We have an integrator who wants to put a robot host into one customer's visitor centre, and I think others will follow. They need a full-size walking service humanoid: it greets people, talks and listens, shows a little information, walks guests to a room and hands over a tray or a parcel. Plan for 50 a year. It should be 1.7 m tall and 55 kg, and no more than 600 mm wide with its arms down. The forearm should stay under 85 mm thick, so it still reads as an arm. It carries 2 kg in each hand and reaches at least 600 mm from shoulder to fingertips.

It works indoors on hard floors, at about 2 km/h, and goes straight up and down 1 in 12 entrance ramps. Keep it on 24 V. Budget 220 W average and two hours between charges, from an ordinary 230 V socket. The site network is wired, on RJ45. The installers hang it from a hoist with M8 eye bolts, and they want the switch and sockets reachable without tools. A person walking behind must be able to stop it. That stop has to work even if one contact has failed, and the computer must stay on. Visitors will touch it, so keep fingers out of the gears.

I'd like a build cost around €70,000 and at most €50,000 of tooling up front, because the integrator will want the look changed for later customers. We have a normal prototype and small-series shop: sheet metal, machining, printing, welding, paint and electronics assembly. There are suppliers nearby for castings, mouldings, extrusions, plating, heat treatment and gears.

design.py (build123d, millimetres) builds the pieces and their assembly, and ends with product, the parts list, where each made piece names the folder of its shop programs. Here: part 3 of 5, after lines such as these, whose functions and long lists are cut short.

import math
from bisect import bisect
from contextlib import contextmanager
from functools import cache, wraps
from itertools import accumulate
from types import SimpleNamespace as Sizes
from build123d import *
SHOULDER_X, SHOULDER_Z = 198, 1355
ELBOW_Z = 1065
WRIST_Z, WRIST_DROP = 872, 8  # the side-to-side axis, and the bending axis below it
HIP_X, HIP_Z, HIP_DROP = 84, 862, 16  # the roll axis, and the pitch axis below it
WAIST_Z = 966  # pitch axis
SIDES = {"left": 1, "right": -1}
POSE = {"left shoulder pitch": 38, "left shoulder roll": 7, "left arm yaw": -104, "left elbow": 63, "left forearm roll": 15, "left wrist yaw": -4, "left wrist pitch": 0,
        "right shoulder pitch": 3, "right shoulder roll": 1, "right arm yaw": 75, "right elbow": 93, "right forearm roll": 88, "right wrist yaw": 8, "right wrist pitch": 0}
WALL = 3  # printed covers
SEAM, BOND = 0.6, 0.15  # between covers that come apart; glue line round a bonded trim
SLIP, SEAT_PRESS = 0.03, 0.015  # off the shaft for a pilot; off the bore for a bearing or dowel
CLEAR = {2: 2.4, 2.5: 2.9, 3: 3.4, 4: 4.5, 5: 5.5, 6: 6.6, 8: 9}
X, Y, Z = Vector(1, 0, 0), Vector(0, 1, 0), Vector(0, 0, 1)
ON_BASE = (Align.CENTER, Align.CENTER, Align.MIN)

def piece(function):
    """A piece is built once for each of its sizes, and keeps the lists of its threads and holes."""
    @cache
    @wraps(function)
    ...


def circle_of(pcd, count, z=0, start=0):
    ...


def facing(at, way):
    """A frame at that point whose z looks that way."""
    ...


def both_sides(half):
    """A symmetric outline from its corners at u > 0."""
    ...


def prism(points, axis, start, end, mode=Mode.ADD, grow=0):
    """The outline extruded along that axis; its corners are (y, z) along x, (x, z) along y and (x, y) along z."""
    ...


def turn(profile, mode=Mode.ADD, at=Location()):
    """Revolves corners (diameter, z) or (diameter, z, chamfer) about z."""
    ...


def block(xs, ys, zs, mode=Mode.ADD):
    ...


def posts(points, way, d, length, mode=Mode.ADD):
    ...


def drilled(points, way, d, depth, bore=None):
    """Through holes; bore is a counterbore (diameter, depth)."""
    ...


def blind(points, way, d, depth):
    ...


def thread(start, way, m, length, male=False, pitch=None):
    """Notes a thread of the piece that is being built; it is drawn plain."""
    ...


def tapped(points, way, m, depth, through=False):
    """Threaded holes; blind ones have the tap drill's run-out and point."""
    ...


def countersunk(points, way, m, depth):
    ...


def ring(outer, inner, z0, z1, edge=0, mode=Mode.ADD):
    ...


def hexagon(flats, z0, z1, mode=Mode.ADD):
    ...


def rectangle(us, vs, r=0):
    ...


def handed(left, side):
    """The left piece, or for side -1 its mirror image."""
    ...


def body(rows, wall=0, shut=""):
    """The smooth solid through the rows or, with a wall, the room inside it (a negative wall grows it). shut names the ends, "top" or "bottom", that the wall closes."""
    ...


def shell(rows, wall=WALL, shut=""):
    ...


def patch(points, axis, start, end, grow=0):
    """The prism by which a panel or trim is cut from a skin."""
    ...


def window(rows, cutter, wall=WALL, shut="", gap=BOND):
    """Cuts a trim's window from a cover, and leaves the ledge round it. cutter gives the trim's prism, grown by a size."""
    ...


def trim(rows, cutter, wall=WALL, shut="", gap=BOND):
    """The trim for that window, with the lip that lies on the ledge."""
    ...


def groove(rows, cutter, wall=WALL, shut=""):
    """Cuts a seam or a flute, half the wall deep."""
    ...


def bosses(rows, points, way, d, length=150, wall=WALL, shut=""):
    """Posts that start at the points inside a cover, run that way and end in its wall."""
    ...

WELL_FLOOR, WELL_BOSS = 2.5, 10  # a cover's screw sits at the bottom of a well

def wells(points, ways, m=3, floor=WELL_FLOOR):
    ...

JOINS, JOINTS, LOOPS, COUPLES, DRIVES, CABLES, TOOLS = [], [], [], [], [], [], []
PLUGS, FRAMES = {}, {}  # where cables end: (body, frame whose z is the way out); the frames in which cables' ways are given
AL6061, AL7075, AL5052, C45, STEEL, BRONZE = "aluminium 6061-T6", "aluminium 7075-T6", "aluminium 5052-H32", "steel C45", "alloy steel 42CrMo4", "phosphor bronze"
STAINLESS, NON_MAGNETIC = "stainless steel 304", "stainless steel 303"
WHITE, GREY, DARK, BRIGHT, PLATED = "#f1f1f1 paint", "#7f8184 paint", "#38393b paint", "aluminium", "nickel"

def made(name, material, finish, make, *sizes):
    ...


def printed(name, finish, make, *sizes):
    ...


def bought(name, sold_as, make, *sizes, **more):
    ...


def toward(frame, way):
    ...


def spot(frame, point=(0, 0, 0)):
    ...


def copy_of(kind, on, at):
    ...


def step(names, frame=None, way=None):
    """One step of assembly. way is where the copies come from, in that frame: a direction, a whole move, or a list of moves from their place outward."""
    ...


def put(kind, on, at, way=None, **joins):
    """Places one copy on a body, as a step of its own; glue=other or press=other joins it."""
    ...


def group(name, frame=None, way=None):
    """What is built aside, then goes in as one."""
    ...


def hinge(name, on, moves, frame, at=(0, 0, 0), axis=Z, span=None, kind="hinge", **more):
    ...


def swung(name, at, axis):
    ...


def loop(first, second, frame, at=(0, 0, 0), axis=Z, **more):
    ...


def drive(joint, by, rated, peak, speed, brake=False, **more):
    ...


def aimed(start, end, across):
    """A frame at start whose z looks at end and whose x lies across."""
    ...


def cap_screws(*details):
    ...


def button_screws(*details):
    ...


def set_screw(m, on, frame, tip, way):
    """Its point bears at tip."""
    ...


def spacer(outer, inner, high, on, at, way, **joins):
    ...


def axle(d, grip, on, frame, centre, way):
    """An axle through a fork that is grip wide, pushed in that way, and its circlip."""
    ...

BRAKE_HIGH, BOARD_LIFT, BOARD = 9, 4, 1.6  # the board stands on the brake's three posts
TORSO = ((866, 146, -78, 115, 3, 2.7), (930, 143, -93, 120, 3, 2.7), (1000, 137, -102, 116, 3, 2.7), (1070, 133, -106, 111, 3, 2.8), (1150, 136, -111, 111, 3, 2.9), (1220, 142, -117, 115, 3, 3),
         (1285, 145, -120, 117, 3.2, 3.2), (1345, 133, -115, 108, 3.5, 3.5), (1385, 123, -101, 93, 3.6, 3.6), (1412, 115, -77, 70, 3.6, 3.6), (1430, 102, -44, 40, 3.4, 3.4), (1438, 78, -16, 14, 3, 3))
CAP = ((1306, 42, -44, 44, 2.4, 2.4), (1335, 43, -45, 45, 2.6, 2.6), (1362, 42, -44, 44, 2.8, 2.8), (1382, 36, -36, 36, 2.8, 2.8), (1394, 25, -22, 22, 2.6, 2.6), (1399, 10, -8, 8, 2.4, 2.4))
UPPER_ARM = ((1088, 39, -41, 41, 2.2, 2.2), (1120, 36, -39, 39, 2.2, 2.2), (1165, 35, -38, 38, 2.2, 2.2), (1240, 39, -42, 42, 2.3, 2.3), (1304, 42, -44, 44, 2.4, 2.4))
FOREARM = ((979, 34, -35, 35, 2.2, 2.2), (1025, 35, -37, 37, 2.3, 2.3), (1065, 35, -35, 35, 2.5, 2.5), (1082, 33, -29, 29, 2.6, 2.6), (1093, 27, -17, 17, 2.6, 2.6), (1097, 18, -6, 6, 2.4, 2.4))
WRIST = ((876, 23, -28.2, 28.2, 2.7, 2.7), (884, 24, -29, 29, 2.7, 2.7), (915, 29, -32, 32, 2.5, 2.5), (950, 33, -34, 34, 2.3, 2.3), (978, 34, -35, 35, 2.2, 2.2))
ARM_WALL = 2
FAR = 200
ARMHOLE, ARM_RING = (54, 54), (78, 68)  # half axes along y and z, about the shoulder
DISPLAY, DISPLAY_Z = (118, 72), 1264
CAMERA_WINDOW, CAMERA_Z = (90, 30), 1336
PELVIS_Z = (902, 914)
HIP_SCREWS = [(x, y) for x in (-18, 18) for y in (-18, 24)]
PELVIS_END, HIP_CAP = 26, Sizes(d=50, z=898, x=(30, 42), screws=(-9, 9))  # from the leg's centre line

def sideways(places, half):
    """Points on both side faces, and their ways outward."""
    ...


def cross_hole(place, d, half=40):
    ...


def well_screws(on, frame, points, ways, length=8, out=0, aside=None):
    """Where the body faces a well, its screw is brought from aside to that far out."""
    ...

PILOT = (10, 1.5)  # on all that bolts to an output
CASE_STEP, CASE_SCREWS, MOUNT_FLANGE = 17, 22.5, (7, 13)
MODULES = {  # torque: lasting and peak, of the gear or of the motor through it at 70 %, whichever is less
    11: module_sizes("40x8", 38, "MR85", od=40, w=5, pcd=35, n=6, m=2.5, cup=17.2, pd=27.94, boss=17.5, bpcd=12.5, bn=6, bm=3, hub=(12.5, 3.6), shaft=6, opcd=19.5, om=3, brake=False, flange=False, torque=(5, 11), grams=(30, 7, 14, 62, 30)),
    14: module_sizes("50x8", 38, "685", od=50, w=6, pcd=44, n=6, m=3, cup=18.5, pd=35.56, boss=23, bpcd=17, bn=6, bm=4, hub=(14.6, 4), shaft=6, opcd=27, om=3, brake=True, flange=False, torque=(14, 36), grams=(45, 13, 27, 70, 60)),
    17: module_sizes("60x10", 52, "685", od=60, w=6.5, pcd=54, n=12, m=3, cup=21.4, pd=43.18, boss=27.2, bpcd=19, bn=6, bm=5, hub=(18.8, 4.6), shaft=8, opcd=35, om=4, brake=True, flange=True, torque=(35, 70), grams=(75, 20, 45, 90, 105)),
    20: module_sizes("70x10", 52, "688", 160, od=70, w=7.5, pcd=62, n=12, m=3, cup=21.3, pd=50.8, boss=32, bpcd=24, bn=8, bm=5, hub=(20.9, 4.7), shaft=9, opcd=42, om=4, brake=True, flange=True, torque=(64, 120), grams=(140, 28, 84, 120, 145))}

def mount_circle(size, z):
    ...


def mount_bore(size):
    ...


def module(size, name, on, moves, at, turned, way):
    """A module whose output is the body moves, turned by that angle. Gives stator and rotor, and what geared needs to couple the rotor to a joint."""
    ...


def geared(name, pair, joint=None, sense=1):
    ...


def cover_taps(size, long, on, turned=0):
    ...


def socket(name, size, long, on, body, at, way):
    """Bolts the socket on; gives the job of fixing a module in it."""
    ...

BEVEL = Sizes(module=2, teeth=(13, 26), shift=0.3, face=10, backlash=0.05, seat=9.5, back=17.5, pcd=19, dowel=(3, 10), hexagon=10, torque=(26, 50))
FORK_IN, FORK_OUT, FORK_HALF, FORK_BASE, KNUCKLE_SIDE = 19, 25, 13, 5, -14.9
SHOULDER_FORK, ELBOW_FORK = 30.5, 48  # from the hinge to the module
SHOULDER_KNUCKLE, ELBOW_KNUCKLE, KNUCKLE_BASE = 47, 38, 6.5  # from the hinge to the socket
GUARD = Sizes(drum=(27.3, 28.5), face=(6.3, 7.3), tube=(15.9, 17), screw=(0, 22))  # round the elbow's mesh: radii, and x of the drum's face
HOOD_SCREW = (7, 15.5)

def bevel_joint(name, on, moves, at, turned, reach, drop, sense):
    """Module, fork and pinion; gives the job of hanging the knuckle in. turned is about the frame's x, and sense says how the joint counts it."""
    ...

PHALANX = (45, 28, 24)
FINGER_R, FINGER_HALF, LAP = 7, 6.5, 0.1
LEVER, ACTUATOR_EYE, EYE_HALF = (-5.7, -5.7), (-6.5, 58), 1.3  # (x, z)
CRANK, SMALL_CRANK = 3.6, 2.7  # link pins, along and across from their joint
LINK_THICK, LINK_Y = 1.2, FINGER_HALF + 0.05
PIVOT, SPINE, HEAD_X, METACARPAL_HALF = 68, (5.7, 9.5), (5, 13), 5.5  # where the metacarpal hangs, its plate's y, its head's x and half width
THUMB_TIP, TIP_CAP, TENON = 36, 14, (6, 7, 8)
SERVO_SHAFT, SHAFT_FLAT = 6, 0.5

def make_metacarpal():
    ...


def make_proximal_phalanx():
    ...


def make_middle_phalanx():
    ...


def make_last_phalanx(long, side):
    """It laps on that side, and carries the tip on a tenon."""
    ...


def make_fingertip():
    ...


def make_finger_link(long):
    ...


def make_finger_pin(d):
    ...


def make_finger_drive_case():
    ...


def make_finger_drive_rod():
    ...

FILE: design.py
def finger(name, on, at, way, thumb=False):
    """A digit with its screw drive; links make the outer joints follow the knuckle."""
    first, second, third, case, rod = (f"{name} {part}" for part in ("proximal", "middle", "distal", "drive case", "drive rod"))
    pip, dip = Vector(0, 0, -PHALANX[0]), Vector(0, 0, -PHALANX[0] - PHALANX[1])
    rear, lever = Vector(ACTUATOR_EYE[0], 0, ACTUATOR_EYE[1]), Vector(LEVER[0], 0, LEVER[1])
    sold = "micro linear actuator 11 x 52, coreless motor 24 V, 16 to 1 planetary, lead screw, stroke 12, 250 N, position sensor"

    def pin(d, body, point, side, seat):
        put(made(f"Finger pin {d}", STEEL, "blackened steel", make_finger_pin, d), body, at * facing(point, Y * side), Z, press=seat)

    def link(label, side, start, end, bodies, seats):
        long, face = round((end - start).length, 2), Y * side * LINK_Y
        put(made(label.capitalize() + " finger link", STAINLESS, "bright steel", make_finger_link, long), f"{name} {label} link", at * Plane(start + face, x_dir=end - start, z_dir=Y * side).location, Z)
        for point, body, seat in zip((start, end), bodies, seats):
            pin(2, body, point + Y * side * (LINK_Y + LINK_THICK + 0.05), side, seat)
        hinge(f"{name} {label} link", bodies[0], f"{name} {label} link", at, start + face, Y, (-110, 110))
        loop(f"{name} {label} link", bodies[1], at, end + face, Y)

    with group(name, at, way):
        proximal = put(made("Proximal phalanx", AL7075, BRIGHT, make_proximal_phalanx), first, at)
        along = at * aimed(rear, lever, X)
        step(motor := [copy_of(bought("Finger drive case", sold, make_finger_drive_case, material="steel", finish="black plastic", grams=17), case, along),
                       copy_of(bought("Finger drive rod", sold, make_finger_drive_rod, material="steel", finish="bright steel", grams=3), rod, along * Pos(0, 0, (lever - rear).length))], at, Y)
        pin(2, first, lever + Y * (EYE_HALF + 0.05), 1, proximal)
        metacarpal = put(made("Metacarpal", AL7075, BRIGHT, make_metacarpal), on, at, Y)
        pin(3, on, -Y * (FINGER_HALF - 1 + 0.05), -1, metacarpal)
        pin(2, on, rear - Y * (EYE_HALF + 0.05), -1, metacarpal)
        middle = put(made("Thumb phalanx", AL7075, BRIGHT, make_last_phalanx, THUMB_TIP, 1) if thumb else made("Middle phalanx", AL7075, BRIGHT, make_middle_phalanx), second, at * Pos(pip), Y)
        pin(3, first, pip + Y * (FINGER_HALF - 1 + 0.05), 1, proximal)
        link("long", 1, Vector(CRANK, 0, -CRANK), pip + Vector(-CRANK, 0, -CRANK), (on, second), (metacarpal, middle))
        if not thumb:
            distal = put(made("Distal phalanx", AL7075, BRIGHT, make_last_phalanx, PHALANX[2], -1), third, at * Pos(dip), -Y)
            pin(3, third, dip + Y * (FINGER_HALF - 1 + 0.05), 1, distal)
            link("short", -1, pip + Vector(SMALL_CRANK, 0, -SMALL_CRANK), dip + Vector(-CRANK, 0, -CRANK), (first, third), (proximal, distal))
        end = pip + Z * (TIP_CAP - THUMB_TIP) if thumb else dip + Z * (TIP_CAP - PHALANX[2])
        put(printed("Fingertip", DARK, make_fingertip), second if thumb else third, at * Pos(end), -Z, glue=middle if thumb else distal)
    hinge(name, on, first, at, (0, 0, 0), Y, (0, 90))
    hinge(second, first, second, at, pip, Y, (0, 90))
    if not thumb:
        hinge(third, second, third, at, dip, Y, (0, 65))
    hinge(case, on, case, at, rear, Y, (-3, 3))
    hinge(rod, case, rod, along, (0, 0, 44), Z, (-11.5, 0), "slide")
    loop(rod, first, at, lever, Y)
    drive(name, motor, 1.2, 2, 90)  # 250 N on a lever of 8 mm
    PLUGS[name] = (case, along * facing((3.6, 0, 4), -Z))


# ================================================================ HAND: the left one; origin on the wrist's bending axis, back toward +x, thumb toward -y
FINGERS = {"index": (-27.75, -44), "middle": (-9.25, -49), "ring": (9.25, -46), "little": (27.75, -38)}  # (y, z) of each metacarpal's pivot
SPREAD = {"index": -1, "little": 1}
SERVOS = {  # holes: along from the shaft, down from its face
    "Hand servo": Sizes(long=24, thin=12, deep=19, axis=6, shaft=(SERVO_SHAFT, 11), holes=((10, 4), (10, 11)), screw=16, torque=(0.5, 1.1), speed=90, grams=(19, 3), gears="planetary gearbox"),
    "Thumb servo": Sizes(long=24, thin=16, deep=23, axis=7, shaft=(8, 7.5), holes=((10, 14), (10, 20)), screw=20, torque=(1.7, 2.8), speed=40, grams=(38, 5), gears="planetary gearbox and self-locking worm")}
SERVO, THUMB_SERVO = SERVOS.values()  # the second swings the thumb, and bears the 17 N that the thumb's own drive gives 165 mm out
PALM_X, PALM_TOP = (-9, HEAD_X[0] - 0.1), -26
BRIDGE_X, BRIDGE_THICK = HEAD_X[1] + 0.1, 2  # the bridge is the second bearing of the fingers that spread
THUMB_ROOT, THUMB_Y, THUMB_DROP = (-10.5, -32, PALM_TOP + THUMB_SERVO.thin / 2), -54, 16
WRIST_BALL, WRIST_CHEEK = (14, 12.5), (5.1, 8.5)
HAND_BOARD, HAND_BOARD_SCREWS = Sizes(x=9.5, wide=56, z=(-31, -10.5), rows=(-14, -27.5), columns=(-23.4, -15.3, -7.2, 7.2, 15.3, 23.4)), [(0, -15), (0, -27.5)]
HAND_PLUGS = [(u, v, 1 if v == HAND_BOARD.rows[0] else -1) for v in HAND_BOARD.rows for u in HAND_BOARD.columns]  # on the board: across, down, and the way out
HAND_BUS = 3  # this one is the bus lead; the others are one drive's each
HAND_OUTLETS = {"left": ("thumb across", "thumb swing", "front wrist drive", "bus", "rear wrist drive", "little finger spread", "thumb", "index finger spread", "index finger", "middle finger", "ring finger", "little finger"),
                "right": ("little finger spread", "front wrist drive", "rear wrist drive", "bus", "thumb swing", "thumb across", "little finger", "ring finger", "middle finger", "index finger", "index finger spread", "thumb")}
PALM = ((-110, 18, -44, 44, 4.5, 4.5), (-75, 19, -44.5, 44.5, 4.5, 4.5), (-48, 20, -44.5, 44.5, 4.5, 4.5), (-24, 20, -42, 42, 4.5, 4.5), (-14, 20, -38, 38, 4, 4), (-6.5, 20, -32, 32, 3.2, 3.2))
PALM_WALL, PALM_POSTS = 1.9, [(PALM_X[0], 0, -37), (PALM_X[0], 11, -37)]
BACK_PLATE = both_sides([(52, -120), (52, -72), (36, -58), (19, -16, 6)])
PALM_PAD = [(-60, -120), (-60, -29), (-20, -29, 6), (-8, -48, 8), (30, -48, 8), (30, -60), (60, -70), (60, -120)]
KNUCKLE_FLUTES, PAD_RIBS = ((-18.5, 0, 18.5), 1.6, -72), (range(-93, -52, 4), 1.6)  # y, width and top; z and width
KNUCKLE_ROOM = rectangle((-40, 0), (-130, -96))
THUMB_COVER = ((9, 14.5, -10, 13.5, 5, 5), (30, 16, -11, 14.5, 4.5, 4.5), (52, 14.5, -11, 13, 4.5, 4.5))
THUMB_HOOD = ((-41, 18.5, -67.5, -36, 6, 6), (-24, 18.5, -67, -36, 6, 6), (-14, 18, -64, -36, 5, 5), (-9.5, 15, -58, -38, 4, 4), (-8, 9, -52, -42, 3, 3))  # about the swing's axis
POSE.update({f"{side} thumb swing": 38 for side in SIDES})


@piece
def make_servo_case(kind):
    s = SERVOS[kind]
    with BuildPart() as case:
        prism(rectangle((-s.axis, s.long - s.axis), (-s.thin / 2, s.thin / 2), 3.5), "z", -s.deep, 0)
        posts([(0, 0, -8)], Z, s.shaft[0] + 0.1, 8, Mode.SUBTRACT)
        drilled([(u, -s.thin / 2, -v) for u, v in s.holes], Y, CLEAR[2], s.thin + 1)
    return case.part


@piece
def make_servo_output(kind):
    d, long = SERVOS[kind].shaft
    with BuildPart() as shaft:
        turn([(0, -7.9), (d - 0.02, -7.9), (d - 0.02, long, 0.3), (0, long)])
        block((d / 2 - SHAFT_FLAT, d), (-d, d), (1, 7.5), Mode.SUBTRACT)
    return shaft.part


def servo(kind, name, on, moves, frame, origin, axis, along, outward, flat, way=None):
    """Screwed on from outward, through its thin way; the flat of its shaft looks along flat."""
    s, at = SERVOS[kind], frame * Plane(Vector(origin), x_dir=along, z_dir=axis).location
    sold = f"micro servo actuator {s.long} x {s.thin} x {s.deep}, coreless motor 24 V, {s.gears}, encoder, {s.torque[1]} N m, {s.shaft[0]} mm shaft on two bearings"
    step(pair := [copy_of(bought(kind + " case", sold, make_servo_case, kind, material="aluminium", finish="black plastic", grams=s.grams[0]), on, at),
                  copy_of(bought(kind + " output", sold, make_servo_output, kind, material="steel", finish="bright steel", grams=s.grams[1]), moves, frame * Plane(Vector(origin), x_dir=flat, z_dir=axis).location)], frame, way or outward)
    cap_screws(2, s.screw, on, frame, servo_holes(s, origin, axis, along, outward), -outward)
    drive(name, pair, *s.torque, s.speed)


def servo_holes(s, origin, axis, along, outward):
    return [Vector(origin) + along * u - axis * v + outward * s.thin / 2 for u, v in s.holes]


@piece
def make_palm_frame(side):
    (inner, outer), (ball, _) = WRIST_CHEEK, WRIST_BALL
    left, right = FINGERS["index"][0] + SERVO.thin / 2, FINGERS["little"][0] - SERVO.thin / 2
    with BuildPart() as frame:
        prism([(left, PALM_TOP), (-1.5, PALM_TOP, 2), (-1.5, -13, 2), (-outer, -13), (-outer, -8.5), (outer, -8.5), (right, -20, 4), (right, -44), (17, -44, 2), (17, -51, 1), (0, -51), (-2, -54), (-16.5, -54), (-17, -50, 2), (left, -50)], "x", *PALM_X)
        prism([(-5, 5, 4.9), (-5, -9), (PALM_X[1], -9), (ball + 4, -4, 3), (ball + 4, 4, 3.9)], "y", -outer, outer)
        block((-20, 30), (-inner, inner), (-8.5, 10), Mode.SUBTRACT)
        posts([(PALM_X[1], y, z) for y, z in HAND_BOARD_SCREWS], X, 5, HAND_BOARD.x - PALM_X[1])
        for y, z in (FINGERS[name] for name in FINGERS if name not in SPREAD):
            for s in (1, -1):
                block((0, PALM_X[1] + 1.5), (y + s * (METACARPAL_HALF + 0.03), y + s * (METACARPAL_HALF + 1.5)), (z - 3.5, z + 4))  # keep the metacarpal from turning
        drilled([(0, -outer, 0)], Y, 5, 2 * outer + 1)
        for s in (1, -1):
            tapped([(ball, s * outer, 0)], -Y * s, 2.5, outer - inner, through=True)
        tapped([(HAND_BOARD.x, y, z) for y, z in HAND_BOARD_SCREWS], -X, 2, 5)
        tapped([(PALM_X[1], *FINGERS[name]) for name in FINGERS if name not in SPREAD], -X, 3, 7)
        tapped(PALM_POSTS, X, 2.5, 5)
        for name, s in SPREAD.items():
            tapped(servo_holes(SERVO, (PALM_X[1], *FINGERS[name]), X, Z, -Y * s), -Y * s, 2, 4.5)
        tapped(servo_holes(THUMB_SERVO, THUMB_ROOT, -Y, X, -Z), -Z, 2, 4.5)
    return handed(frame.part, side)


@piece
def make_knuckle_bridge():
    """Drawn flat, with the hand's y and z as its x and y."""
    with BuildPart() as bridge:
        with BuildSketch():
            for first, second in zip(FINGERS.values(), list(FINGERS.values())[1:]):
                SlotCenterPoint(((Vector(first) + Vector(second)) / 2), second, SERVO_SHAFT + 4)
        extrude(amount=BRIDGE_THICK)
        for name, (u, v) in FINGERS.items():
            drilled([(u, v, 0)], Z, SERVO_SHAFT + 0.05 if name in SPREAD else CLEAR[3], 3)
    return bridge.part


def thumb_servo_place():
    return Vector(THUMB_ROOT[0] - PALM_X[1], THUMB_Y, THUMB_ROOT[2] - THUMB_DROP)


@piece
def make_thumb_root(side):
    """A hub on the swing's shaft, the next servo's seat, and an ear that is the second bearing of that servo's shaft."""
    (x, y, z), pivot = THUMB_ROOT, thumb_servo_place()
    face, ear = THUMB_Y + SERVO.thin / 2, x - BRIDGE_X
    with BuildPart() as root:
        posts([(x, y - 0.1, z)], -Y, 14, y - 0.1 - face)
        prism([(ear - 2.5, z - 10), (x + 10, z - 10, 2), (x + 10, z + 2, 3), (x + 4, z + 7.2, 5), (x - 4, z + 7.2, 5), (ear - 2.5, z)], "y", face, face + 4.5)
        posts([(ear + 2.2, face, z - 10)], Y, 4.4, 4.5, Mode.SUBTRACT)  # lets the cutter into the ear's corner
        prism([(face + 4.5, z), (face + 4.5, pivot.Z - 4), (THUMB_Y + 3, pivot.Z - 5.5), (THUMB_Y - 5.5, pivot.Z - 5.5, 5), (THUMB_Y - 5.5, pivot.Z + 3, 4), (face, z)], "x", ear - 2.5, ear)
        blind([(x, y - 0.1, z)], -Y, THUMB_SERVO.shaft[0], THUMB_SERVO.shaft[1] + 0.6)
        tapped([(x - 7, y - 4.5, z)], X, 4, 4, through=True)
        drilled([(ear - 2.5, THUMB_Y, pivot.Z)], X, SERVO_SHAFT + 0.05, 3)
        for k, p in enumerate(servo_holes(SERVO, pivot, -X, Z, Y)):
            tapped([p], Y, 2, 4.5, through=k > 0)
    return handed(root.part, side)


@piece
def make_thumb_hood(side):
    """Covers the thumb's root, and is glued on its ear."""
    ear = THUMB_ROOT[0] - BRIDGE_X - 2.5
    with BuildPart() as hood:
        add(Pos(THUMB_ROOT[0], 0, 0) * shell(THUMB_HOOD, 1.2, "top"))
        block((ear - 2.2, ear - BOND), (-54, -46), (-28, -20))
        block((-40, 20), (-45.5, 0), (-60, 0), Mode.SUBTRACT)
    return handed(hood.part, side)


@piece
def make_hand_board():
    b = HAND_BOARD
    with BuildPart() as board:
        prism(rectangle((-b.wide / 2, b.wide / 2), b.z, 2), "z", 0, BOARD)
        drilled([(y, z, 0) for y, z in HAND_BOARD_SCREWS], Z, 2.2, 3)
    return board.part


def palm_cutter(face):
    return lambda grow: patch(BACK_PLATE if face > 0 else PALM_PAD, "x", *sorted((10 * face, 40 * face)), grow)


def digit_room():
    """Cuts the ways of the fingers and of the thumb's root."""
    for room in (rectangle((-14.2, 14.2), (-130, -54), 6), KNUCKLE_ROOM):
        add(patch(room, "y", -60, 60), mode=Mode.SUBTRACT)
    add(patch([(-30, -9), (1, -9, 4), (1, -31, 4), (-14, -42, 8), (-30, -42)], "y", -60, -13), mode=Mode.SUBTRACT)
    add(patch(rectangle((-30, -4), (-57, -25), 3), "y", -60, -31), mode=Mode.SUBTRACT)


@piece
def make_palm_shell(side):
    with BuildPart() as cover:
        add(shell(PALM, PALM_WALL))
        add(bosses(PALM, PALM_POSTS, -X, 8, wall=PALM_WALL))
        for face in (1, -1):
            window(PALM, palm_cutter(face), PALM_WALL)
        digit_room()
        wells(PALM_POSTS, [-X, -X], 2.5, 2)
    return handed(cover.part, side)


@piece
def make_palm_panel(face, side):
    """The white back of the hand (1), fluted between the knuckles, or the ribbed pad in the palm (-1)."""
    with BuildPart() as flutes:
        if face > 0:
            places, wide, top = KNUCKLE_FLUTES
            for y in places:
                prism(rectangle((y - wide / 2, y + wide / 2), (-120, top), 0.7), "x", 5, 40)
        else:
            for z in PAD_RIBS[0]:
                block((-40, -5), (-24 if z < -64 else -6, 24), (z, z + PAD_RIBS[1]))
    with BuildPart() as panel:
        trim(PALM, palm_cutter(face), PALM_WALL)
        digit_room()
        groove(PALM, flutes.part, PALM_WALL)
        if face > 0:
            prism(rectangle((-12, 12), (-30, -27), 1.4), "x", 5, 40, Mode.SUBTRACT)
    return handed(panel.part, side)


@piece
def make_thumb_cover():
    with BuildPart() as cover:
        add(shell(THUMB_COVER, 1.4))
        add(bosses(THUMB_COVER, [(4, SPINE[1], 35)], Y, 8, wall=1.4))
        wells([(4, SPINE[1], 35)], [Y], 2.5, 2)
    return cover.part

def hand(name, side, at):
    palm, root, thumb = f"{name} palm", f"{name} thumb root", f"{name} thumb metacarpal"
    own = lambda p: Vector(side * Vector(p).X, Vector(p).Y, Vector(p).Z)  # the right hand is the left one's mirror image
    back, on_flat = X * side, SERVO_SHAFT / 2 - SHAFT_FLAT
    root_at = at * swung(f"{name} thumb swing", own(THUMB_ROOT), Y * side)
    with group(f"{name} hand", at, -Z * 40):
        frame = put(made(f"Palm frame {name}", AL7075, BRIGHT, make_palm_frame, side), palm, at)
        servo("Thumb servo", f"{name} thumb swing", palm, root, at, own(THUMB_ROOT), -Y, back, Z, Vector(toward(at.inverse() * root_at, -back)), -Y)
        PLUGS[f"{name} thumb swing"] = (palm, at * facing(own((3, -26, THUMB_ROOT[2] + THUMB_SERVO.thin / 2)), Z))
        for digit, (y, z) in FINGERS.items():
            label, pivot = f"{name} {digit} finger", own((PALM_X[1], y, z))
            finger_at = at * Pos(-0.1 * side * (digit not in SPREAD), y, z - PIVOT) * Rot(0, 0, 90 - 90 * side)
            if digit in SPREAD:
                out = Y * SPREAD[digit]
                servo("Hand servo", label + " spread", palm, label + " metacarpal", at, pivot, back, Z, out, out)
                finger(label, label + " metacarpal", finger_at, X * 30)
                set_screw(3, label + " metacarpal", at, own((sum(HEAD_X) / 2, y, z)) + out * on_flat, -out)
                hinge(label + " spread", palm, label + " metacarpal", at, pivot, X * SPREAD[digit], (0, 9))
                PLUGS[label + " spread"] = (palm, at * (facing(pivot + out * 3.5 + Z * 10, back) if digit == "index" else facing(pivot - back * 7 + Z * (SERVO.long - SERVO.axis), Z)))
            else:
                finger(label, palm, finger_at, X * 30)
        fixed = [own((HEAD_X[1] - 0.1, *FINGERS[digit])) for digit in FINGERS if digit not in SPREAD]
        for p in fixed:
            spacer(6, 3, 0.2, palm, at * facing(p, back), Z)
        put(made("Knuckle bridge", STAINLESS, "bright steel", make_knuckle_bridge), palm, at * Plane((side * (BRIDGE_X + BRIDGE_THICK / 2) - BRIDGE_THICK / 2, 0, 0), x_dir=Y, z_dir=X).location, Z * side)
        button_screws(3, 16, palm, at, [p + back * (0.2 + BRIDGE_THICK) for p in fixed], -back)
        board_at = at * Plane(own((HAND_BOARD.x, 0, 0)), x_dir=Y * side, z_dir=back).location
        put(made("Hand board", "FR4", "green", make_hand_board), palm, board_at, Z)
        cap_screws(2, 6, palm, at, [own((HAND_BOARD.x + BOARD, y, z)) for y, z in HAND_BOARD_SCREWS], -back)
        cover = put(printed(f"Palm shell {name}", "#6a6c6f paint", make_palm_shell, side), palm, at, Z)
        button_screws(2.5, 6, palm, at, [own(p) - back * 2 for p in PALM_POSTS], back)
        put(printed(f"Hand back {name}", WHITE, make_palm_panel, 1, side), palm, at, back, glue=cover)
        put(printed(f"Palm pad {name}", DARK, make_palm_panel, -1, side), palm, at, -back, glue=cover)
        pivot = own(thumb_servo_place())
        thumb_at = root_at * Pos(side * THUMB_ROOT[0], THUMB_Y, pivot.Z - PIVOT) * Rot(0, 0, 90 + 90 * side)
        with group(f"{name} thumb base", root_at, -Y * 30):
            hub = put(made(f"Thumb root {name}", AL7075, "black anodised aluminium", make_thumb_root, side), root, root_at)
            finger(f"{name} thumb", thumb, thumb_at, -Z * 30, True)
            servo("Hand servo", f"{name} thumb across", root, thumb, root_at, pivot, -back, Z, -Y, -Y, back)
            PLUGS[f"{name} thumb across"] = (root, root_at * facing(pivot + back * 16 + Y * SERVO.thin / 2 + Z * 2, Y))
            set_screw(3, thumb, root_at, pivot - back * (sum(HEAD_X) / 2 - PALM_X[1]) - Y * on_flat, Y)
            put(printed("Thumb cover", DARK, make_thumb_cover), thumb, thumb_at, -Z * 150)
            button_screws(2.5, 5, thumb, thumb_at, [(4, SPINE[1] + 2, 35)], -Y)
            put(printed(f"Thumb hood {name}", DARK, make_thumb_hood, side), root, root_at, -Y, glue=hub)
        set_screw(4, root, root_at, own(THUMB_ROOT) - Y * 4.5 - back * (THUMB_SERVO.shaft[0] / 2 - SHAFT_FLAT), back)
    hinge(f"{name} thumb swing", palm, root, at, own(THUMB_ROOT), Y * side, (30, 90))
    hinge(f"{name} thumb across", root, thumb, root_at, pivot, X, (-15, 30))
    TOOLS.append({"on": frame, "at": spot(at, own((PALM_X[0], 0, -50))), "payload_kg": 2})
    FRAMES.update({palm: at, root: root_at})
    PLUGS.update({f"{name} hand board {which}": (palm, board_at * facing((u, v + 2 * way, BOARD + 1), (0, way, 0))) for which, (u, v, way) in zip(HAND_OUTLETS[name], HAND_PLUGS)})
    PLUGS[f"{name} hand board bus"] = (palm, board_at * facing((*HAND_PLUGS[HAND_BUS][:2], BOARD + 3.6), (-1, 1, 0)))


# ================================================================ ARM, about its own centre line
PITCH_FACE = SHOULDER_X - SHOULDER_FORK - MODULES[14].long  # x of the shoulder pitch module's output
YAW_FACE = SHOULDER_Z - SHOULDER_KNUCKLE - MODULES[14].long
ARM_LINK = round(YAW_FACE - ELBOW_Z - ELBOW_FORK, 1)
ROLL_FACE = ELBOW_Z - ELBOW_KNUCKLE - MODULES[11].long
CAP_SLOT, HOOD = 28.4, Sizes(half=27.6, crown=38.6, edge=32, wall=1.8, start=36)  # the slot lets the arm rise; the hood closes it
UPPER_ARM_RIM = [(-60, 1112), (-20, 1110, 60), (60, 1092), (60, 1070), (-60, 1070)]  # from the front: lower outside
ELBOW_SCOOP = [(-60, 1147), (-19, 1104), (-19, 1070), (-60, 1070)]
ELBOW_SLOT = both_sides([(28, 994, 26), (28, 1110)])
SLIDE = Sizes(x=(-13, 7), y=(5, 20), z=(893, 949), ball=913, screws=((-6, 901), (-6, 941)), travel=16)  # the wrist's screw drives
WRIST_FORK, WRIST_CROSS = (6.1, 9.5), (6, 5)
WRIST_POST, CUFF_Z, CUFF_NOTCH = (SLIDE.x[0], 0, 925), 885, 9
BALL_LINK = Sizes(ball=7, neck=4, wide=8, eye=10.5, thick=2.6, rod=3)


def cover_posts(size, long, on, face, turned=0):
    points, ways = cover_taps(size, long, on, turned)
    return [p + Z * face for p in points], [-w for w in ways]


@piece
def make_shoulder_cap():
    """For the left arm; turned round, it is the right one's."""
    g, top = MODULES[14], CAP[0][0] + 5
    points, ways = cover_posts(14, g.long, 0, YAW_FACE, 90)
    with BuildPart() as cap:
        add(shell(CAP, ARM_WALL, "top"))
        with BuildPart(mode=Mode.ADD):
            block((-6, 6), (-50, 50), (top - 3, top))
            add(body(CAP, ARM_WALL / 2, "top"), mode=Mode.INTERSECT)
            block((-6, 6), (-g.case / 2 - WELL_FLOOR, g.case / 2 + WELL_FLOOR), (points[0].Z - 5, top))
            posts([(0, 0, 1200)], Z, g.case, 200, Mode.SUBTRACT)
        prism([(-60, 1319), (-20, 1319), (0, SHOULDER_Z), (60, SHOULDER_Z + 24), (60, 1420), (-60, 1420)], "y", -CAP_SLOT, CAP_SLOT, Mode.SUBTRACT)
        for p, w in zip(points, ways):
            drilled([p], w, CLEAR[3], 4)
    return cap.part


@piece
def make_shoulder_hood():
    """In the left arm's frame, about the shoulder."""
    h, (high, inward) = HOOD, HOOD_SCREW
    with BuildPart() as hood:
        with BuildSketch(Plane.XY.rotated((0, -h.start, 0))):
            with BuildLine():
                ThreePointArc((h.edge, -h.half), (h.crown, 0), (h.edge, h.half))
                Polyline((h.edge, h.half), (9, h.half), (9, FORK_OUT), (h.edge - 0.8, FORK_OUT))
                ThreePointArc((h.edge - 0.8, FORK_OUT), (h.crown - h.wall, 0), (h.edge - 0.8, -FORK_OUT))
                Polyline((h.edge - 0.8, -FORK_OUT), (9, -FORK_OUT), (9, -h.half), (h.edge, -h.half))
            make_face()
        revolve(axis=Axis((0, 0, 0), -Y), revolution_arc=178 - h.start)
        block((-60, -SHOULDER_FORK + FORK_BASE + 0.2), (-40, 40), (-10, 16), Mode.SUBTRACT)
        posts([(-SHOULDER_FORK + FORK_BASE + 0.2, 0, 0)], -X, MODULES[14].case + 1, 40, Mode.SUBTRACT)
        for s in (1, -1):
            drilled([(-inward, s * h.half, high)], -Y * s, CLEAR[2.5], 3, (5.2, 1.4))
    return hood.part


@piece
def make_upper_arm_cover(side):
    points, ways = cover_posts(14, ARM_LINK, 14, ELBOW_Z + ELBOW_FORK, 90)
    with BuildPart() as cover:
        add(shell(UPPER_ARM, ARM_WALL))
        add(bosses(UPPER_ARM, points, ways, WELL_BOSS, wall=ARM_WALL))
        add([patch(UPPER_ARM_RIM, "y", -80, 80), patch(ELBOW_SCOOP, "x", -80, 80)], mode=Mode.SUBTRACT)
        wells(points, ways)
    return handed(cover.part, side)


@piece
def make_forearm_cover():
    points, ways = cover_posts(11, MODULES[11].long, 0, ROLL_FACE)
    with BuildPart() as cover:
        add(shell(FOREARM, ARM_WALL, "top"))
        add(bosses(FOREARM, points, ways, WELL_BOSS, wall=ARM_WALL, shut="top"))
        prism(ELBOW_SLOT, "y", -80, -8, Mode.SUBTRACT)
        block((-ELBOW_SLOT[0][0], ELBOW_SLOT[0][0]), (-9, FORK_HALF + 1), (ELBOW_Z, 1110), Mode.SUBTRACT)
        block((GUARD.face[0] - 0.8, FORK_IN + 0.5), (0, GUARD.drum[1] + 0.7), (ELBOW_Z, 1110), Mode.SUBTRACT)  # passes the gear's guard
        posts([(0, 0, ELBOW_Z)], Z, MODULES[11].case + 5, 40, Mode.SUBTRACT)  # and the module
        wells(points, ways)
    return cover.part


@piece
def make_wrist_cover():
    """For the left arm; turned round, it is the right one's."""
    with BuildPart() as cover:
        add(shell(WRIST, ARM_WALL))
        add(bosses(WRIST, [WRIST_POST], -X, 9, wall=ARM_WALL))
        wells([WRIST_POST], [-X])
        groove(WRIST, patch(rectangle((-40, 40), (CUFF_Z - SEAM / 2, CUFF_Z + SEAM / 2)), "y", -40, 40), ARM_WALL)
        prism(rectangle((-CUFF_NOTCH, CUFF_NOTCH), (860, CUFF_Z - 2), 3), "x", -40, 40, Mode.SUBTRACT)
    return cover.part


@piece
def make_wrist_frame():
    g, (inner, outer), low = MODULES[11], WRIST_FORK, ROLL_FACE - 4
    with BuildPart() as frame:
        turn([(0, low), (g.out, low), (g.out, ROLL_FACE), (PILOT[0] - SLIP, ROLL_FACE), (PILOT[0] - SLIP, ROLL_FACE + PILOT[1]), (0, ROLL_FACE + PILOT[1])])
        prism([(SLIDE.x[0], low), (SLIDE.x[0], WRIST_Z + 16, 4), (-outer, WRIST_Z + 8), (outer, WRIST_Z + 8), (outer, WRIST_Z + 14, 2), (SLIDE.x[1], WRIST_Z + 18), (SLIDE.x[1], low)], "y", -SLIDE.y[0], SLIDE.y[0])
        for s in (1, -1):
            prism([(-4.5, WRIST_Z + 9), (-4.5, WRIST_Z - 4.5, 4.4), (4.5, WRIST_Z - 4.5, 4.4), (4.5, WRIST_Z + 9)], "x", *sorted((s * inner, s * outer)))
        cross_hole((0, WRIST_Z), 5)
        drilled(wrist_screws(ROLL_FACE), -Z, CLEAR[3], 4.5)
        tapped([(x, -SLIDE.y[0], z) for x, z in SLIDE.screws], Y, 2.5, 2 * SLIDE.y[0], through=True)
        tapped([WRIST_POST], X, 3, 7)
    return frame.part


def wrist_screws(z):
    return [p for p in circle_of(MODULES[11].opcd, 6, z) if abs(p.Y) > 1]


@piece
def make_wrist_cross():
    x, y = WRIST_CROSS
    with BuildPart() as cross:
        prism(rectangle((-x, x), (WRIST_Z - WRIST_DROP - 5, WRIST_Z + 5), 2), "y", -y, y)
        cross_hole((0, WRIST_Z), 5.05)
        drilled([(0, -y, WRIST_Z - WRIST_DROP)], Y, 5.05, 2 * y + 1)
    return cross.part


@piece
def make_wrist_drive_case():
    s, half = SLIDE, (SLIDE.y[1] - SLIDE.y[0]) / 2
    with BuildPart() as case:
        prism([(s.x[0], -half, 5), (s.x[1], -half, 1), (s.x[1], half, 1), (s.x[0], half, 5)], "z", *s.z)
        block((0, 8), (-4.05, 4.05), (s.ball - s.travel - 3.5, s.ball + s.travel + 3.5), Mode.SUBTRACT)
        for way in (1, -1):
            drilled([(x, -way * half, z) for x, z in s.screws], Y * way, CLEAR[2.5], half + 1, (5, 3.5))
    return case.part


@piece
def make_wrist_drive_carriage():
    face = WRIST_BALL[0] - BALL_LINK.wide / 2
    with BuildPart() as carriage:
        block((0.05, SLIDE.x[1]), (-4, 4), (SLIDE.ball - 3.5, SLIDE.ball + 3.5))
        posts([(SLIDE.x[1], 0, SLIDE.ball)], X, 5, face - SLIDE.x[1])
        tapped([(face, 0, SLIDE.ball)], -X, 2.5, 6)
    return carriage.part


@piece
def make_ball_link(long):
    b = BALL_LINK
    with BuildPart() as link:
        posts([(0, 0, 4)], Z, b.rod - 0.5, long - 8)
        for z, way in ((0, X), (long, Y)):
            posts([Vector(0, 0, z) - way * b.thick / 2], way, b.eye, b.thick)
            with Locations(facing((0, 0, z), way)):
                Sphere(b.ball / 2 + 0.04, mode=Mode.SUBTRACT)
    return link.part


@piece
def make_link_ball():
    b = BALL_LINK
    with BuildPart() as ball:
        Sphere(b.ball / 2)
        Cylinder(b.neck / 2, b.wide)
        Hole(1.3)
    return ball.part


def wrist(name, side, lower, at):
    """Two screw drives tilt the hand on a cross. at is the frame of the forearm's lower half, whose +x is the back of the hand."""
    cross, palm, pitch_z = f"{name} wrist cross", f"{name} palm", WRIST_Z - WRIST_DROP
    x, y = WRIST_BALL
    yawed = at * swung(f"{name} wrist yaw", (0, 0, WRIST_Z), -X * side)
    bent = yawed * swung(f"{name} wrist pitch", (0, 0, pitch_z), Y)
    put(made("Wrist frame", AL7075, BRIGHT, make_wrist_frame), lower, at, -Z * 20)
    cap_screws(3, 10, lower, at, wrist_screws(ROLL_FACE - 4), Z)
    sold, long, motors = "self-locking lead screw slide actuator, 16 mm motor 24 V with encoder, stroke 32, 200 N", SLIDE.ball - pitch_z, []
    for which, s in (("front", -side), ("rear", side)):
        label, seat = f"{name} {which} wrist drive", at * Pos(0, s * y, 0)
        low = Vector(spot(at.inverse() * bent, (x, s * y, pitch_z)))
        high = Vector(x, s * y, low.Z + math.sqrt(long ** 2 - (low.X - x) ** 2 - (low.Y - s * y) ** 2))
        step(motor := [copy_of(bought("Wrist drive case", sold, make_wrist_drive_case, material="steel", finish="black plastic", grams=58), lower, seat),
                       copy_of(bought("Wrist drive carriage", sold, make_wrist_drive_carriage, material="bronze", finish="bronze", grams=4), label + " carriage", seat * Pos(0, 0, high.Z - SLIDE.ball))], at, Y * s)
        cap_screws(2.5, 16, lower, at, [(u, s * (SLIDE.y[1] - 3.5), z) for u, z in SLIDE.screws], -Y * s)
        ends = f"ball link M2.5, {long} between centres, tilts 33 deg"
        ball = bought("Link ball", ends, make_link_ball, material="bearing steel", finish="chrome")
        step([copy_of(bought("Ball link", ends, make_ball_link, long, material="steel", finish="bright steel"), label + " link", at * aimed(high, low, X)),
              copy_of(ball, label + " carriage", at * facing(high, X)), copy_of(ball, palm, bent * facing((x, s * y, pitch_z), Y))], at, X)
        cap_screws(2.5, 12, label + " carriage", at, [high + X * BALL_LINK.wide / 2], -X)
        hinge(label, lower, label + " carriage", seat, (3, 0, high.Z), Z, (round(SLIDE.ball - SLIDE.travel - high.Z, 2), round(SLIDE.ball + SLIDE.travel - high.Z, 2)), "slide")
        hinge(label + " link", label + " carriage", label + " link", at, high, (low - high).normalized(), (-10, 10), "ball")
        loop(label + " link", palm, at, low, Y, type="ball")
        PLUGS[label] = (lower, seat * facing((-4, 0, SLIDE.z[1]), Z))
        motors.append(motor)
    put(printed("Wrist cover", WHITE, make_wrist_cover), lower, at, -Z * 130)
    well_screws(lower, at, [WRIST_POST], [-X], 8, 34, -Z * 80)
    put(made("Wrist cross", BRONZE, "bronze", make_wrist_cross), cross, yawed, -Z)
    axle(5, round(2 * WRIST_FORK[1]), lower, at, (0, 0, WRIST_Z), X)
    hand(name, side, bent * Pos(0, 0, pitch_z) * Rot(0, 0, 90 - 90 * side))
    axle(5, round(2 * WRIST_CHEEK[1]), palm, bent, (0, 0, pitch_z), Y)
    for s in (1, -1):
        cap_screws(2.5, 12, palm, bent, [(x, s * (y + BALL_LINK.wide / 2), pitch_z)], -Y * s)
    hinge(f"{name} wrist yaw", lower, cross, at, (0, 0, WRIST_Z), -X * side, (-25, 25))
    hinge(f"{name} wrist pitch", cross, palm, yawed, (0, 0, pitch_z), Y, (-45, 45))
    drive(f"{name} wrist pitch", motors[0], 3.4, 5.6, 180, **{"with": f"{name} wrist yaw"})  # 120 N lasting, 200 N at peak, from each
    drive(f"{name} wrist yaw", motors[1], 3, 5, 180, **{"with": f"{name} wrist pitch"})


def shoulder(name, side):
    """The pitch module in the torso and the roll module on it; gives the job of building the rest of the arm."""
    yoke, arm, upper, fore, lower = (f"{name} {part}" for part in ("shoulder", "arm top", "upper arm", "forearm", "lower forearm"))
    centre, out, g = Vector(0, 0, SHOULDER_Z), X * side, MODULES[14]
    straight = Pos(side * SHOULDER_X, 0, 0)
    pitched = straight * swung(f"{name} shoulder pitch", centre, -X)
    rolled = pitched * swung(f"{name} shoulder roll", centre, -Y * side)
    yawed = rolled * swung(f"{name} arm yaw", centre, Z * side)
    folded = yawed * swung(f"{name} elbow", (0, 0, ELBOW_Z), -X)
    twisted = folded * swung(f"{name} forearm roll", centre, Z * side)
    turned_round = Rot(0, 0, 90 - 90 * side)

    seat = Plane((side * PITCH_FACE, 0, SHOULDER_Z), x_dir=Y, z_dir=-out).location
    motor, pair = module(17, f"{name} shoulder pitch", "torso", yoke, seat, side * POSE[f"{name} shoulder pitch"] + 90, -Z)
    cap_screws(4, 14, "torso", seat, mount_circle(17, MOUNT_FLANGE[0]), Z)
    hinge(f"{name} shoulder pitch", "torso", yoke, Location(), seat.position - out * 4, -X, (-45, 170))
    geared(f"{name} shoulder pitch", pair, sense=side)
    drive(f"{name} shoulder pitch", motor, *MODULES[17].torque, 120, True)
    joint = pitched * Plane(centre, x_dir=Y, z_dir=-out).location
    hold = socket("Shoulder carrier", 14, g.long, 17, yoke, joint * Pos(0, 0, SHOULDER_FORK) * Rot(0, 0, 90), -Z)
    motor, pair, hang_knuckle = bevel_joint(f"{name} shoulder roll", yoke, arm, joint, side * (90 - POSE[f"{name} shoulder roll"]), SHOULDER_FORK, SHOULDER_KNUCKLE, -side)
    hold(pair)
    hinge(f"{name} shoulder roll", yoke, arm, pitched, centre, -Y * side, (-5, 110))
    drive(f"{name} shoulder roll", motor, *BEVEL.torque, 120, True)

    def rest_of_arm():
        hang_knuckle()
        put(printed("Shoulder hood", WHITE, make_shoulder_hood), yoke, pitched * Pos(centre) * turned_round, (0.3, 0, 1))
        for s in (1, -1):
            button_screws(2.5, 6, yoke, pitched * Pos(centre) * turned_round, [(-HOOD_SCREW[1], s * (HOOD.half - 1.4), HOOD_SCREW[0])], -Y * s)
        seat = rolled * Pos(0, 0, YAW_FACE) * Rot(0, 0, 90)
        hold = socket("Arm socket", 14, g.long, 0, arm, seat, -Z)
        put(printed("Shoulder cap", WHITE, make_shoulder_cap), arm, rolled * turned_round, -Z * 150)
        well_screws(arm, rolled, *cover_posts(14, g.long, 0, YAW_FACE, 90), 5)
        motor, pair = module(14, f"{name} arm yaw", arm, upper, seat, side * POSE[f"{name} arm yaw"], -Z * 40)
        hold(pair)
        hinge(f"{name} arm yaw", arm, upper, seat, (0, 0, 4), Z * side, (-110, 110))
        geared(f"{name} arm yaw", pair, sense=side)
        drive(f"{name} arm yaw", motor, *g.torque, 120, True)

        joint = yawed * Pos(0, 0, ELBOW_Z)
        hold = socket("Upper arm link", 14, ARM_LINK, 14, upper, joint * Pos(0, 0, ELBOW_FORK) * Rot(0, 0, 90), -Z)
        motor, pair, hang_elbow = bevel_joint(f"{name} elbow", upper, fore, joint, -POSE[f"{name} elbow"], ELBOW_FORK, ELBOW_KNUCKLE, -1)
        hold(pair)
        put(printed(f"Upper arm cover {name}", WHITE, make_upper_arm_cover, side), upper, yawed, -Z * 270)
        well_screws(upper, yawed, *cover_posts(14, ARM_LINK, 14, ELBOW_Z + ELBOW_FORK, 90), 5, 22, -Z * 130)
        hang_elbow()
        hinge(f"{name} elbow", upper, fore, joint, (0, 0, 0), -X, (0, 120))
        drive(f"{name} elbow", motor, *BEVEL.torque, 120, True)

        seat = folded * Pos(0, 0, ROLL_FACE)
        hold = socket("Forearm socket", 11, MODULES[11].long, 0, fore, seat, -Z)
        motor, pair = module(11, f"{name} forearm roll", fore, lower, seat, side * POSE[f"{name} forearm roll"], -Z * 30)
        hold(pair)
        put(printed("Forearm cover", WHITE, make_forearm_cover), fore, folded, -Z * 150)
        well_screws(fore, folded, *cover_posts(11, MODULES[11].long, 0, ROLL_FACE), 5)
        hinge(f"{name} forearm roll", fore, lower, seat, (0, 0, 4), Z * side, (-90, 90))
        geared(f"{name} forearm roll", pair, sense=side)
        drive(f"{name} forearm roll", motor, *MODULES[11].torque, 180)
        wrist(name, side, lower, twisted * turned_round)
        FRAMES.update({yoke: pitched, arm: rolled, upper: yawed, fore: folded, lower: twisted * turned_round})

    return rest_of_arm


# ================================================================ PELVIS, WAIST AND TORSO FRAME
WAIST_FACE, WAIST_POST_X, YOKE_THICK = 40, (17, 27), 10  # x of the pitch module's output, and of the post that holds it
YAW_Z = WAIST_Z + 62  # the yaw module's output looks down on the yoke
POST_FOOT = Sizes(x=-6, half=18, thick=9)
POST_SCREWS, FOOT_OF_POST_SCREWS = [(22, -15), (22, 15)], [(0, -11), (0, 11)]
SIDE_X = (PITCH_FACE - MOUNT_FLANGE[1] - 8, PITCH_FACE - MOUNT_FLANGE[1])
SIDE_Y = 65
DECKS = {"base": (YAW_Z + MOUNT_FLANGE[1], 10), "shelf": (1122, 8), "top": (1391, 8)}  # underside, thickness
DECK_SCREWS = {"base": (-34, 34), "shelf": (-34, 34), "top": (-34, 34)}
BATTERY = Sizes(x=62.5, y=59.5, z=(1130, 1308), screws=[(x, y) for x in (-52, 52) for y in (-47, 47)])  # it stands on its shelf, 1.5 clear of the side plates and 2.5 of the screws' heads
PANEL_Y, PANEL_Z, PANEL_THICK = SIDE_Y, {"front": (1052, 1350), "back": (1052, 1222)}, 3
PANEL_SCREWS = {"front": (1080, 1230, 1312), "back": (1080, 1212)}
RIB_Y, RIB_THICK = 49, 4
SHELL_RIBS, STRAP_RIB, PANEL_RIB = (1064, 1112), 1343, (1356, 1368)  # z of the covers' screws; a straight driver reaches the upper ones through the armhole
WAIST_POSTS = [(0, 1074), (0, 1105)]
SIDE_UNITS = [(y, z) for y in (-34, 34) for z in (1152, 1292)]  # charger on the left, power board on the right
COMPUTER, COMPUTER_Z, HEAT_SINK = (116, 30, 96), 1160, Sizes(deep=14, pitch=6, channels=15)  # its fins stand on the front plate, and the fans blow up between them
COMPUTER_SCREWS = [(x, COMPUTER_Z + z) for x in (-50, 50) for z in (-40, 40)]
DISPLAY_FACE, DISPLAY_SCREWS = -111, [(x, DISPLAY_Z + z) for x in (-54, 54) for z in (-28, 28)]
CAMERA_SCREWS, CAMERA_GAP = [(x, CAMERA_Z) for x in (-22.5, 22.5)], 12
FANS, FAN = [(-18, 1084), (34, 1084)], Sizes(side=50, thick=15, inlet=34, ears=((-20, -20), (20, 20)))
CONTACTORS, FUSE = {"first": (-22, 1088), "second": (-22, 1165)}, (34, 1165)
PORTS = {"Main switch": (-19, 1016, 20), "Charging inlet": (19, 1016, 20), "Network socket": (0, 983, 22)}  # y, z, thread; behind the hatch
PORT_BRACKET, PORT_SCREWS, EARTH_STUD = Sizes(x=(50, 111), half=37, low=964, bend=3), [(58, -22), (58, 22)], (26, 976)
HATCH_FACE, HATCH_MAGNETS = 127, (1025, 955)  # x and z of the two pairs of magnets
LIFTING_POSTS, LIFTING_POST = [(-56, 0), (56, 0)], Sizes(flats=13, high=40, m=8)  # they take the eye bolts of a hoist or stand
STOP_SEAT, STOP_PROPS = 106, [(-50, 1218), (50, 1218)]  # two posts pass a blow on the stop button to the back plate
POWER_BOARD = Sizes(half=50, z=(1124, 1298), gap=6)
CABLE_HOLE, CABLE_WAYS = 14, {"base": (48, -47), "top": (0, 30), "side": (45, 1317)}
SLEEVE_SCREWS = [(-28, 13), (28, 13)]
NECK_SERVO = Sizes(d=42, long=30, rear=30, out=16)
NECK_BASE = DECKS["top"][0] + DECKS["top"][1]


@piece
def make_pelvis():
    low, top = PELVIS_Z
    with BuildPart() as pelvis:
        prism(both_sides([(40, -36, 20), (62, -27, 20), (HIP_X + PELVIS_END, -27, 10), (HIP_X + PELVIS_END, 32, 10), (62, 32, 20), (40, 36, 20)]), "z", low, top)
        prism(rectangle((-48, -14), (-16, 16), 8), "z", low, top, Mode.SUBTRACT)  # cables
        drilled([(s * HIP_X + u, v, top) for u, v in HIP_SCREWS for s in (1, -1)], -Z, CLEAR[5], 13)
        drilled([(u, v, low) for u, v in POST_SCREWS + FOOT_OF_POST_SCREWS], Z, CLEAR[5], 13)
        tapped([(u, v, top) for u, v in IMU_SCREWS], -Z, 2.5, 6)
        for p, w in zip(*sideways([(y, (low + top) / 2) for y in HIP_CAP.screws], HIP_X + PELVIS_END)):
            tapped([p], -w, 3, 8)
    return pelvis.part


IMU_SCREWS = [(-12, -27), (8, -27)]


@piece
def make_waist_post():
    with BuildPart() as post:
        prism([(-32, PELVIS_Z[1]), (32, PELVIS_Z[1]), (49, WAIST_Z - 20, 20), (49, WAIST_Z + 49, 48), (-49, WAIST_Z + 49, 48), (-49, WAIST_Z - 20, 20)], "x", *WAIST_POST_X)
        block((POST_FOOT.x, WAIST_POST_X[0]), (-POST_FOOT.half, POST_FOOT.half), (PELVIS_Z[1], PELVIS_Z[1] + POST_FOOT.thick))
        cross_hole((0, WAIST_Z), mount_bore(20), 60)
        tapped([(WAIST_POST_X[1], p.X, WAIST_Z + p.Y) for p in mount_circle(20, 0)], -X, 4, 10, through=True)
        tapped([(u, v, PELVIS_Z[1]) for u, v in POST_SCREWS], Z, 5, 9.5)
        tapped([(u, v, PELVIS_Z[1]) for u, v in FOOT_OF_POST_SCREWS], Z, 5, POST_FOOT.thick, through=True)
    return post.part


@piece
def make_waist_yoke():
    g, outer = MODULES[20], WAIST_FACE + YOKE_THICK
    with BuildPart() as yoke:
        prism([(-28, YAW_Z), (-28, WAIST_Z - 28, 27.9), (28, WAIST_Z - 28, 27.9), (28, YAW_Z)], "x", WAIST_FACE, outer)
        prism([(-28, -28, 27.9), (outer, -28), (outer, 28), (-28, 28, 27.9)], "z", YAW_Z - YOKE_THICK, YAW_Z)
        posts([(0, 0, YAW_Z)], Z, PILOT[0] - SLIP, PILOT[1])
        posts([(WAIST_FACE, 0, WAIST_Z)], -X, PILOT[0] - SLIP, PILOT[1])
        drilled([(outer, p.X, WAIST_Z + p.Y) for p in circle_of(g.opcd, 6)], -X, CLEAR[4], YOKE_THICK + 0.5)
        countersunk(circle_of(g.opcd, 6, YAW_Z - YOKE_THICK), Z, 4, YOKE_THICK + 0.5)
    return yoke.part


@piece
def make_deck(which):
    (low, thick), half = DECKS[which], SIDE_X[0]
    with BuildPart() as plate:
        prism(rectangle((-half, half), (-58, 58) if which != "top" else (-44, 44)), "z", low, low + thick)
        for p, w in zip(*sideways([(y, low + thick / 2) for y in DECK_SCREWS[which]], half)):
            tapped([p], -w, 4, 10)
        if which == "base":
            drilled([(0, 0, low)], Z, mount_bore(20), 11)
            tapped(mount_circle(20, low), Z, 4, thick, through=True)
            tapped([(u, v, low) for u, v in PORT_SCREWS], Z, 4, thick, through=True)
            drilled([(*CABLE_WAYS[which], low)], Z, CABLE_HOLE, 11)
        elif which == "shelf":
            prism(rectangle((-42, 42), (-38, 38), 12), "z", low, low + thick, Mode.SUBTRACT)
            drilled([(u, v, low) for u, v in BATTERY.screws], Z, CLEAR[4], thick + 1)
        else:
            drilled(circle_of(NECK_SERVO.rear, 4, low, 45), Z, CLEAR[3], 9, (6, 3.2))
            drilled([(*CABLE_WAYS[which], low)], Z, CABLE_HOLE, 9)
            tapped([(u, v, low) for u, v in SLEEVE_SCREWS], Z, 3, thick, through=True)
            tapped([(u, v, low) for u, v in LIFTING_POSTS], Z, LIFTING_POST.m, thick, through=True)
    return plate.part


def side_cable_ways(side):
    y, z = CABLE_WAYS["side"]
    return [(side * SIDE_X[1], s * y, z) for s in (1, -1)]


@piece
def make_side_plate():
    """The left one; turned round, it is the right one."""
    inner, outer = SIDE_X
    with BuildPart() as plate:
        prism(rectangle((-SIDE_Y, SIDE_Y), (DECKS["base"][0], NECK_BASE), 8), "x", inner, outer)
        prism(rectangle((-24, 24), (1146, 1296), 12), "x", inner, outer, Mode.SUBTRACT)
        for s in (1, -1):
            prism(rectangle((s * 12, s * 42), (1060, 1112), 8), "x", inner, outer, Mode.SUBTRACT)
        drilled([(outer, 0, SHOULDER_Z)], -X, mount_bore(17), 9)
        drilled(side_cable_ways(1), -X, CABLE_HOLE, 9)
        drilled([(outer, y, z + thick / 2) for which, (z, thick) in DECKS.items() for y in DECK_SCREWS[which]], -X, CLEAR[4], 9)
        tapped([(outer, p.X, SHOULDER_Z + p.Y) for p in mount_circle(17, 0)], -X, 4, outer - inner, through=True)
        tapped([(outer, y, z) for y, z in [*WAIST_POSTS, *SIDE_UNITS, *((s * RIB_Y, z) for s in (1, -1) for z in (*SHELL_RIBS, STRAP_RIB, *PANEL_RIB))]], -X, 3, outer - inner, through=True)
        for s in (1, -1):
            tapped([((inner + outer) / 2, s * SIDE_Y, z) for z in sorted({*PANEL_SCREWS["front"], *PANEL_SCREWS["back"]})], -Y * s, 3, 6)
    return plate.part


def panel_screws(which):
    return [(s * sum(SIDE_X) / 2, z) for s in (1, -1) for z in PANEL_SCREWS[which]]


def fan_screws():
    return [(x + u, z + v) for x, z in FANS for u, v in FAN.ears]


def two_screws(place):
    return [(place[0], place[1] + s * 27) for s in (1, -1)]


@piece
def make_equipment_plate(which):
    """Drawn flat, with the torso's z as its y."""
    holes = panel_screws(which) + (COMPUTER_SCREWS + DISPLAY_SCREWS + CAMERA_SCREWS + fan_screws() if which == "front" else [p for place in (*CONTACTORS.values(), FUSE) for p in two_screws(place)])
    with BuildPart() as plate:
        prism(rectangle((-SIDE_X[1] + 0.3, SIDE_X[1] - 0.3), PANEL_Z[which], 4), "z", 0, PANEL_THICK)
        drilled([(u, v, 0) for u, v in holes], Z, CLEAR[3], 4)
        if which == "front":
            prism(rectangle((-40, 40), (1222, 1310), 10), "z", 0, PANEL_THICK, Mode.SUBTRACT)
            drilled([(u, v, 0) for u, v in FANS], Z, FAN.inlet, 4)
    return plate.part


@piece
def make_port_bracket():
    b, t, top = PORT_BRACKET, PANEL_THICK, DECKS["base"][0]
    inner, face = b.x
    with BuildPart() as bracket:
        prism([(inner, top), (face, top, b.bend + t), (face, b.low), (face - t, b.low), (face - t, top - t, b.bend), (inner, top - t)], "y", -b.half, b.half)
        for y, z, d in PORTS.values():
            drilled([(face, y, z)], -X, d + 0.3, 4)
        drilled([(u, v, top) for u, v in PORT_SCREWS], -Z, CLEAR[4], 4)
        drilled([(face, *EARTH_STUD)], -X, CLEAR[4], 4)
    return bracket.part


@piece
def make_lifting_post():
    p, stud = LIFTING_POST, DECKS["top"][1]
    with BuildPart() as post:
        hexagon(p.flats, 0, p.high)
        turn([(0, -stud), (p.m, -stud, 0.6), (p.m, 0), (0, 0)])
        thread((0, 0, 0), -Z, p.m, stud, male=True)
        tapped([(0, 0, p.high)], -Z, p.m, 14)
    return post.part


@piece
def make_unit(wide, high, deep, holes, m=3):
    """A bought box on z = 0, with threads in that face."""
    with BuildPart() as unit:
        prism(rectangle((-wide / 2, wide / 2), (-high / 2, high / 2), min(3, high / 4)), "z", 0, deep)
        tapped([(u, v, 0) for u, v in holes], Z, m, min(6, deep - 3))
    return unit.part


@piece
def make_battery():
    b = BATTERY
    with BuildPart() as pack:
        prism(rectangle((-b.x, b.x), (-b.y, b.y), 3), "z", *b.z)
        tapped([(u, v, b.z[0]) for u, v in b.screws], Z, 4, 10)
    return pack.part


@piece
def make_computer():
    (wide, deep, high), h = COMPUTER, HEAT_SINK
    with BuildPart() as computer:
        prism(rectangle((-wide / 2, wide / 2), (-high / 2, high / 2), 3), "z", 0, deep)
        with GridLocations(h.pitch, 0, h.channels, 1):
            Box(h.pitch - 1.5, high, h.deep, align=ON_BASE, mode=Mode.SUBTRACT)
        tapped([(u, v - COMPUTER_Z, 0) for u, v in COMPUTER_SCREWS], Z, 3, 6)
    return computer.part


@piece
def make_charger():
    with BuildPart() as charger:
        prism(rectangle((-40, 40), (1146, 1298), 3), "x", SIDE_X[1], SIDE_X[1] + 2)
        prism(rectangle((-40, 40), (1158, 1286), 3), "x", SIDE_X[1], SIDE_X[1] + 38)
        drilled([(SIDE_X[1], y, z) for y, z in SIDE_UNITS], X, CLEAR[3], 3)
    return charger.part


@piece
def make_fan():
    """It draws through the plate that it lies on, and blows toward +y."""
    half = FAN.side / 2
    with BuildPart() as fan:
        prism(rectangle((-half, half), (-half, half), 4), "z", 0, FAN.thick)
        turn([(18, -1), (FAN.inlet, -1), (FAN.inlet, 1.5), (46, 1.5), (46, FAN.thick - 1.5), (18, FAN.thick - 1.5)], Mode.SUBTRACT)
        block((-22, -4), (9, half), (1.5, FAN.thick - 1.5), Mode.SUBTRACT)
        with Locations((0, 0, FAN.thick / 2 + 1)), PolarLocations(17, 18):
            Box(6, 0.8, FAN.thick - 3, rotation=(0, 0, 30))
        tapped([(u, v, 0) for u, v in FAN.ears], Z, 3, 10)
    return fan.part


@piece
def make_panel_part(d, head, high, deep):
    """A switch or socket for a round hole: its head stands on z = 0, its threaded body runs to -z."""
    with BuildPart() as part:
        turn([(0, -deep), (d - 2, -deep), (d - 2, -12), (d, -12), (d, 0), (d + 5, 0), *([(d + 5, 9), (head, 9), (head, high - 2, 1.5), (0.5 * head, high)] if head > d + 5 else [(d + 5, high, 0.8)]), (0, high)])
        thread((0, 0, 0), -Z, d, 12, male=True, pitch=1)
    return part.part


LUG_THICK = 0.8


@piece
def make_earth_lug():
    with BuildPart() as lug:
        ring(8, 4.3, 0, LUG_THICK)
        block((-1.5, 1.5), (3, 7), (0, LUG_THICK))
        posts([(0, 6, 1.8)], Y, 3.4, 5)
    return lug.part


@piece
def make_panel_nut(d):
    with BuildPart() as nut:
        hexagon(d + 5, 0, 3)
        Hole(d / 2)
        thread((0, 0, 0), Z, d, 3, pitch=1)
    return nut.part


def panel_part(name, sold, sizes, at, thick, **more):
    put(bought(name, sold, make_panel_part, *sizes, material="plastic", **more), "torso", at, Z)
    put(bought(f"Panel nut M{sizes[0]}", f"thin ring nut for panel parts, M{sizes[0]} fine", make_panel_nut, sizes[0], material="brass", finish="nickel"), "torso", at * Pos(0, 0, -thick - 3), -Z * 40)


@piece
def make_power_board():
    with BuildPart() as board:
        prism(rectangle((-POWER_BOARD.half, POWER_BOARD.half), POWER_BOARD.z, 3), "z", 0, BOARD)
        drilled([(y, z, 0) for y, z in SIDE_UNITS], Z, 3.2, 3)
        posts([(u + LEG_FUSE_PEG.u, POWER_BOARD.z[0] + LEG_FUSE_PEG.up, 0) for u in LEG_PLUGS.values()], Z, LEG_FUSE_PEG.d, BOARD, Mode.SUBTRACT)
    return board.part


# ---------------------------------------------------------------- the torso's covers; half is -1 in front, 1 behind
def armholes(axes, grow=0):
    with BuildPart() as cutter:
        for s in (1, -1):
            with BuildSketch(Plane.YZ.offset(s * 95)):
                with Locations((0, SHOULDER_Z)):
                    Ellipse(axes[0] + grow, axes[1] + grow)
            extrude(amount=s * 100)
    return cutter.part


def from_front(points, start=-FAR, end=FAR):
    return lambda grow: patch(points, "y", start, end, grow)


def arm_ring(grow):
    return armholes(ARM_RING, grow)


def flipped(points):
    return [(-p[0], *p[1:]) for p in points]

def ribs(half, heights, x=SIDE_X[1], tall=14):
    """Fins from a cover's wall back to the side plates."""
    with BuildPart() as fins:
        for z in heights:
            for s in (1, -1):
                block((s * x, s * (x + RIB_THICK)), (half * (RIB_Y - 4.5), half * FAR), (z - tall / 2, z + tall / 2))
        add(body(TORSO, WALL / 2, "top"), mode=Mode.INTERSECT)
    return fins.part
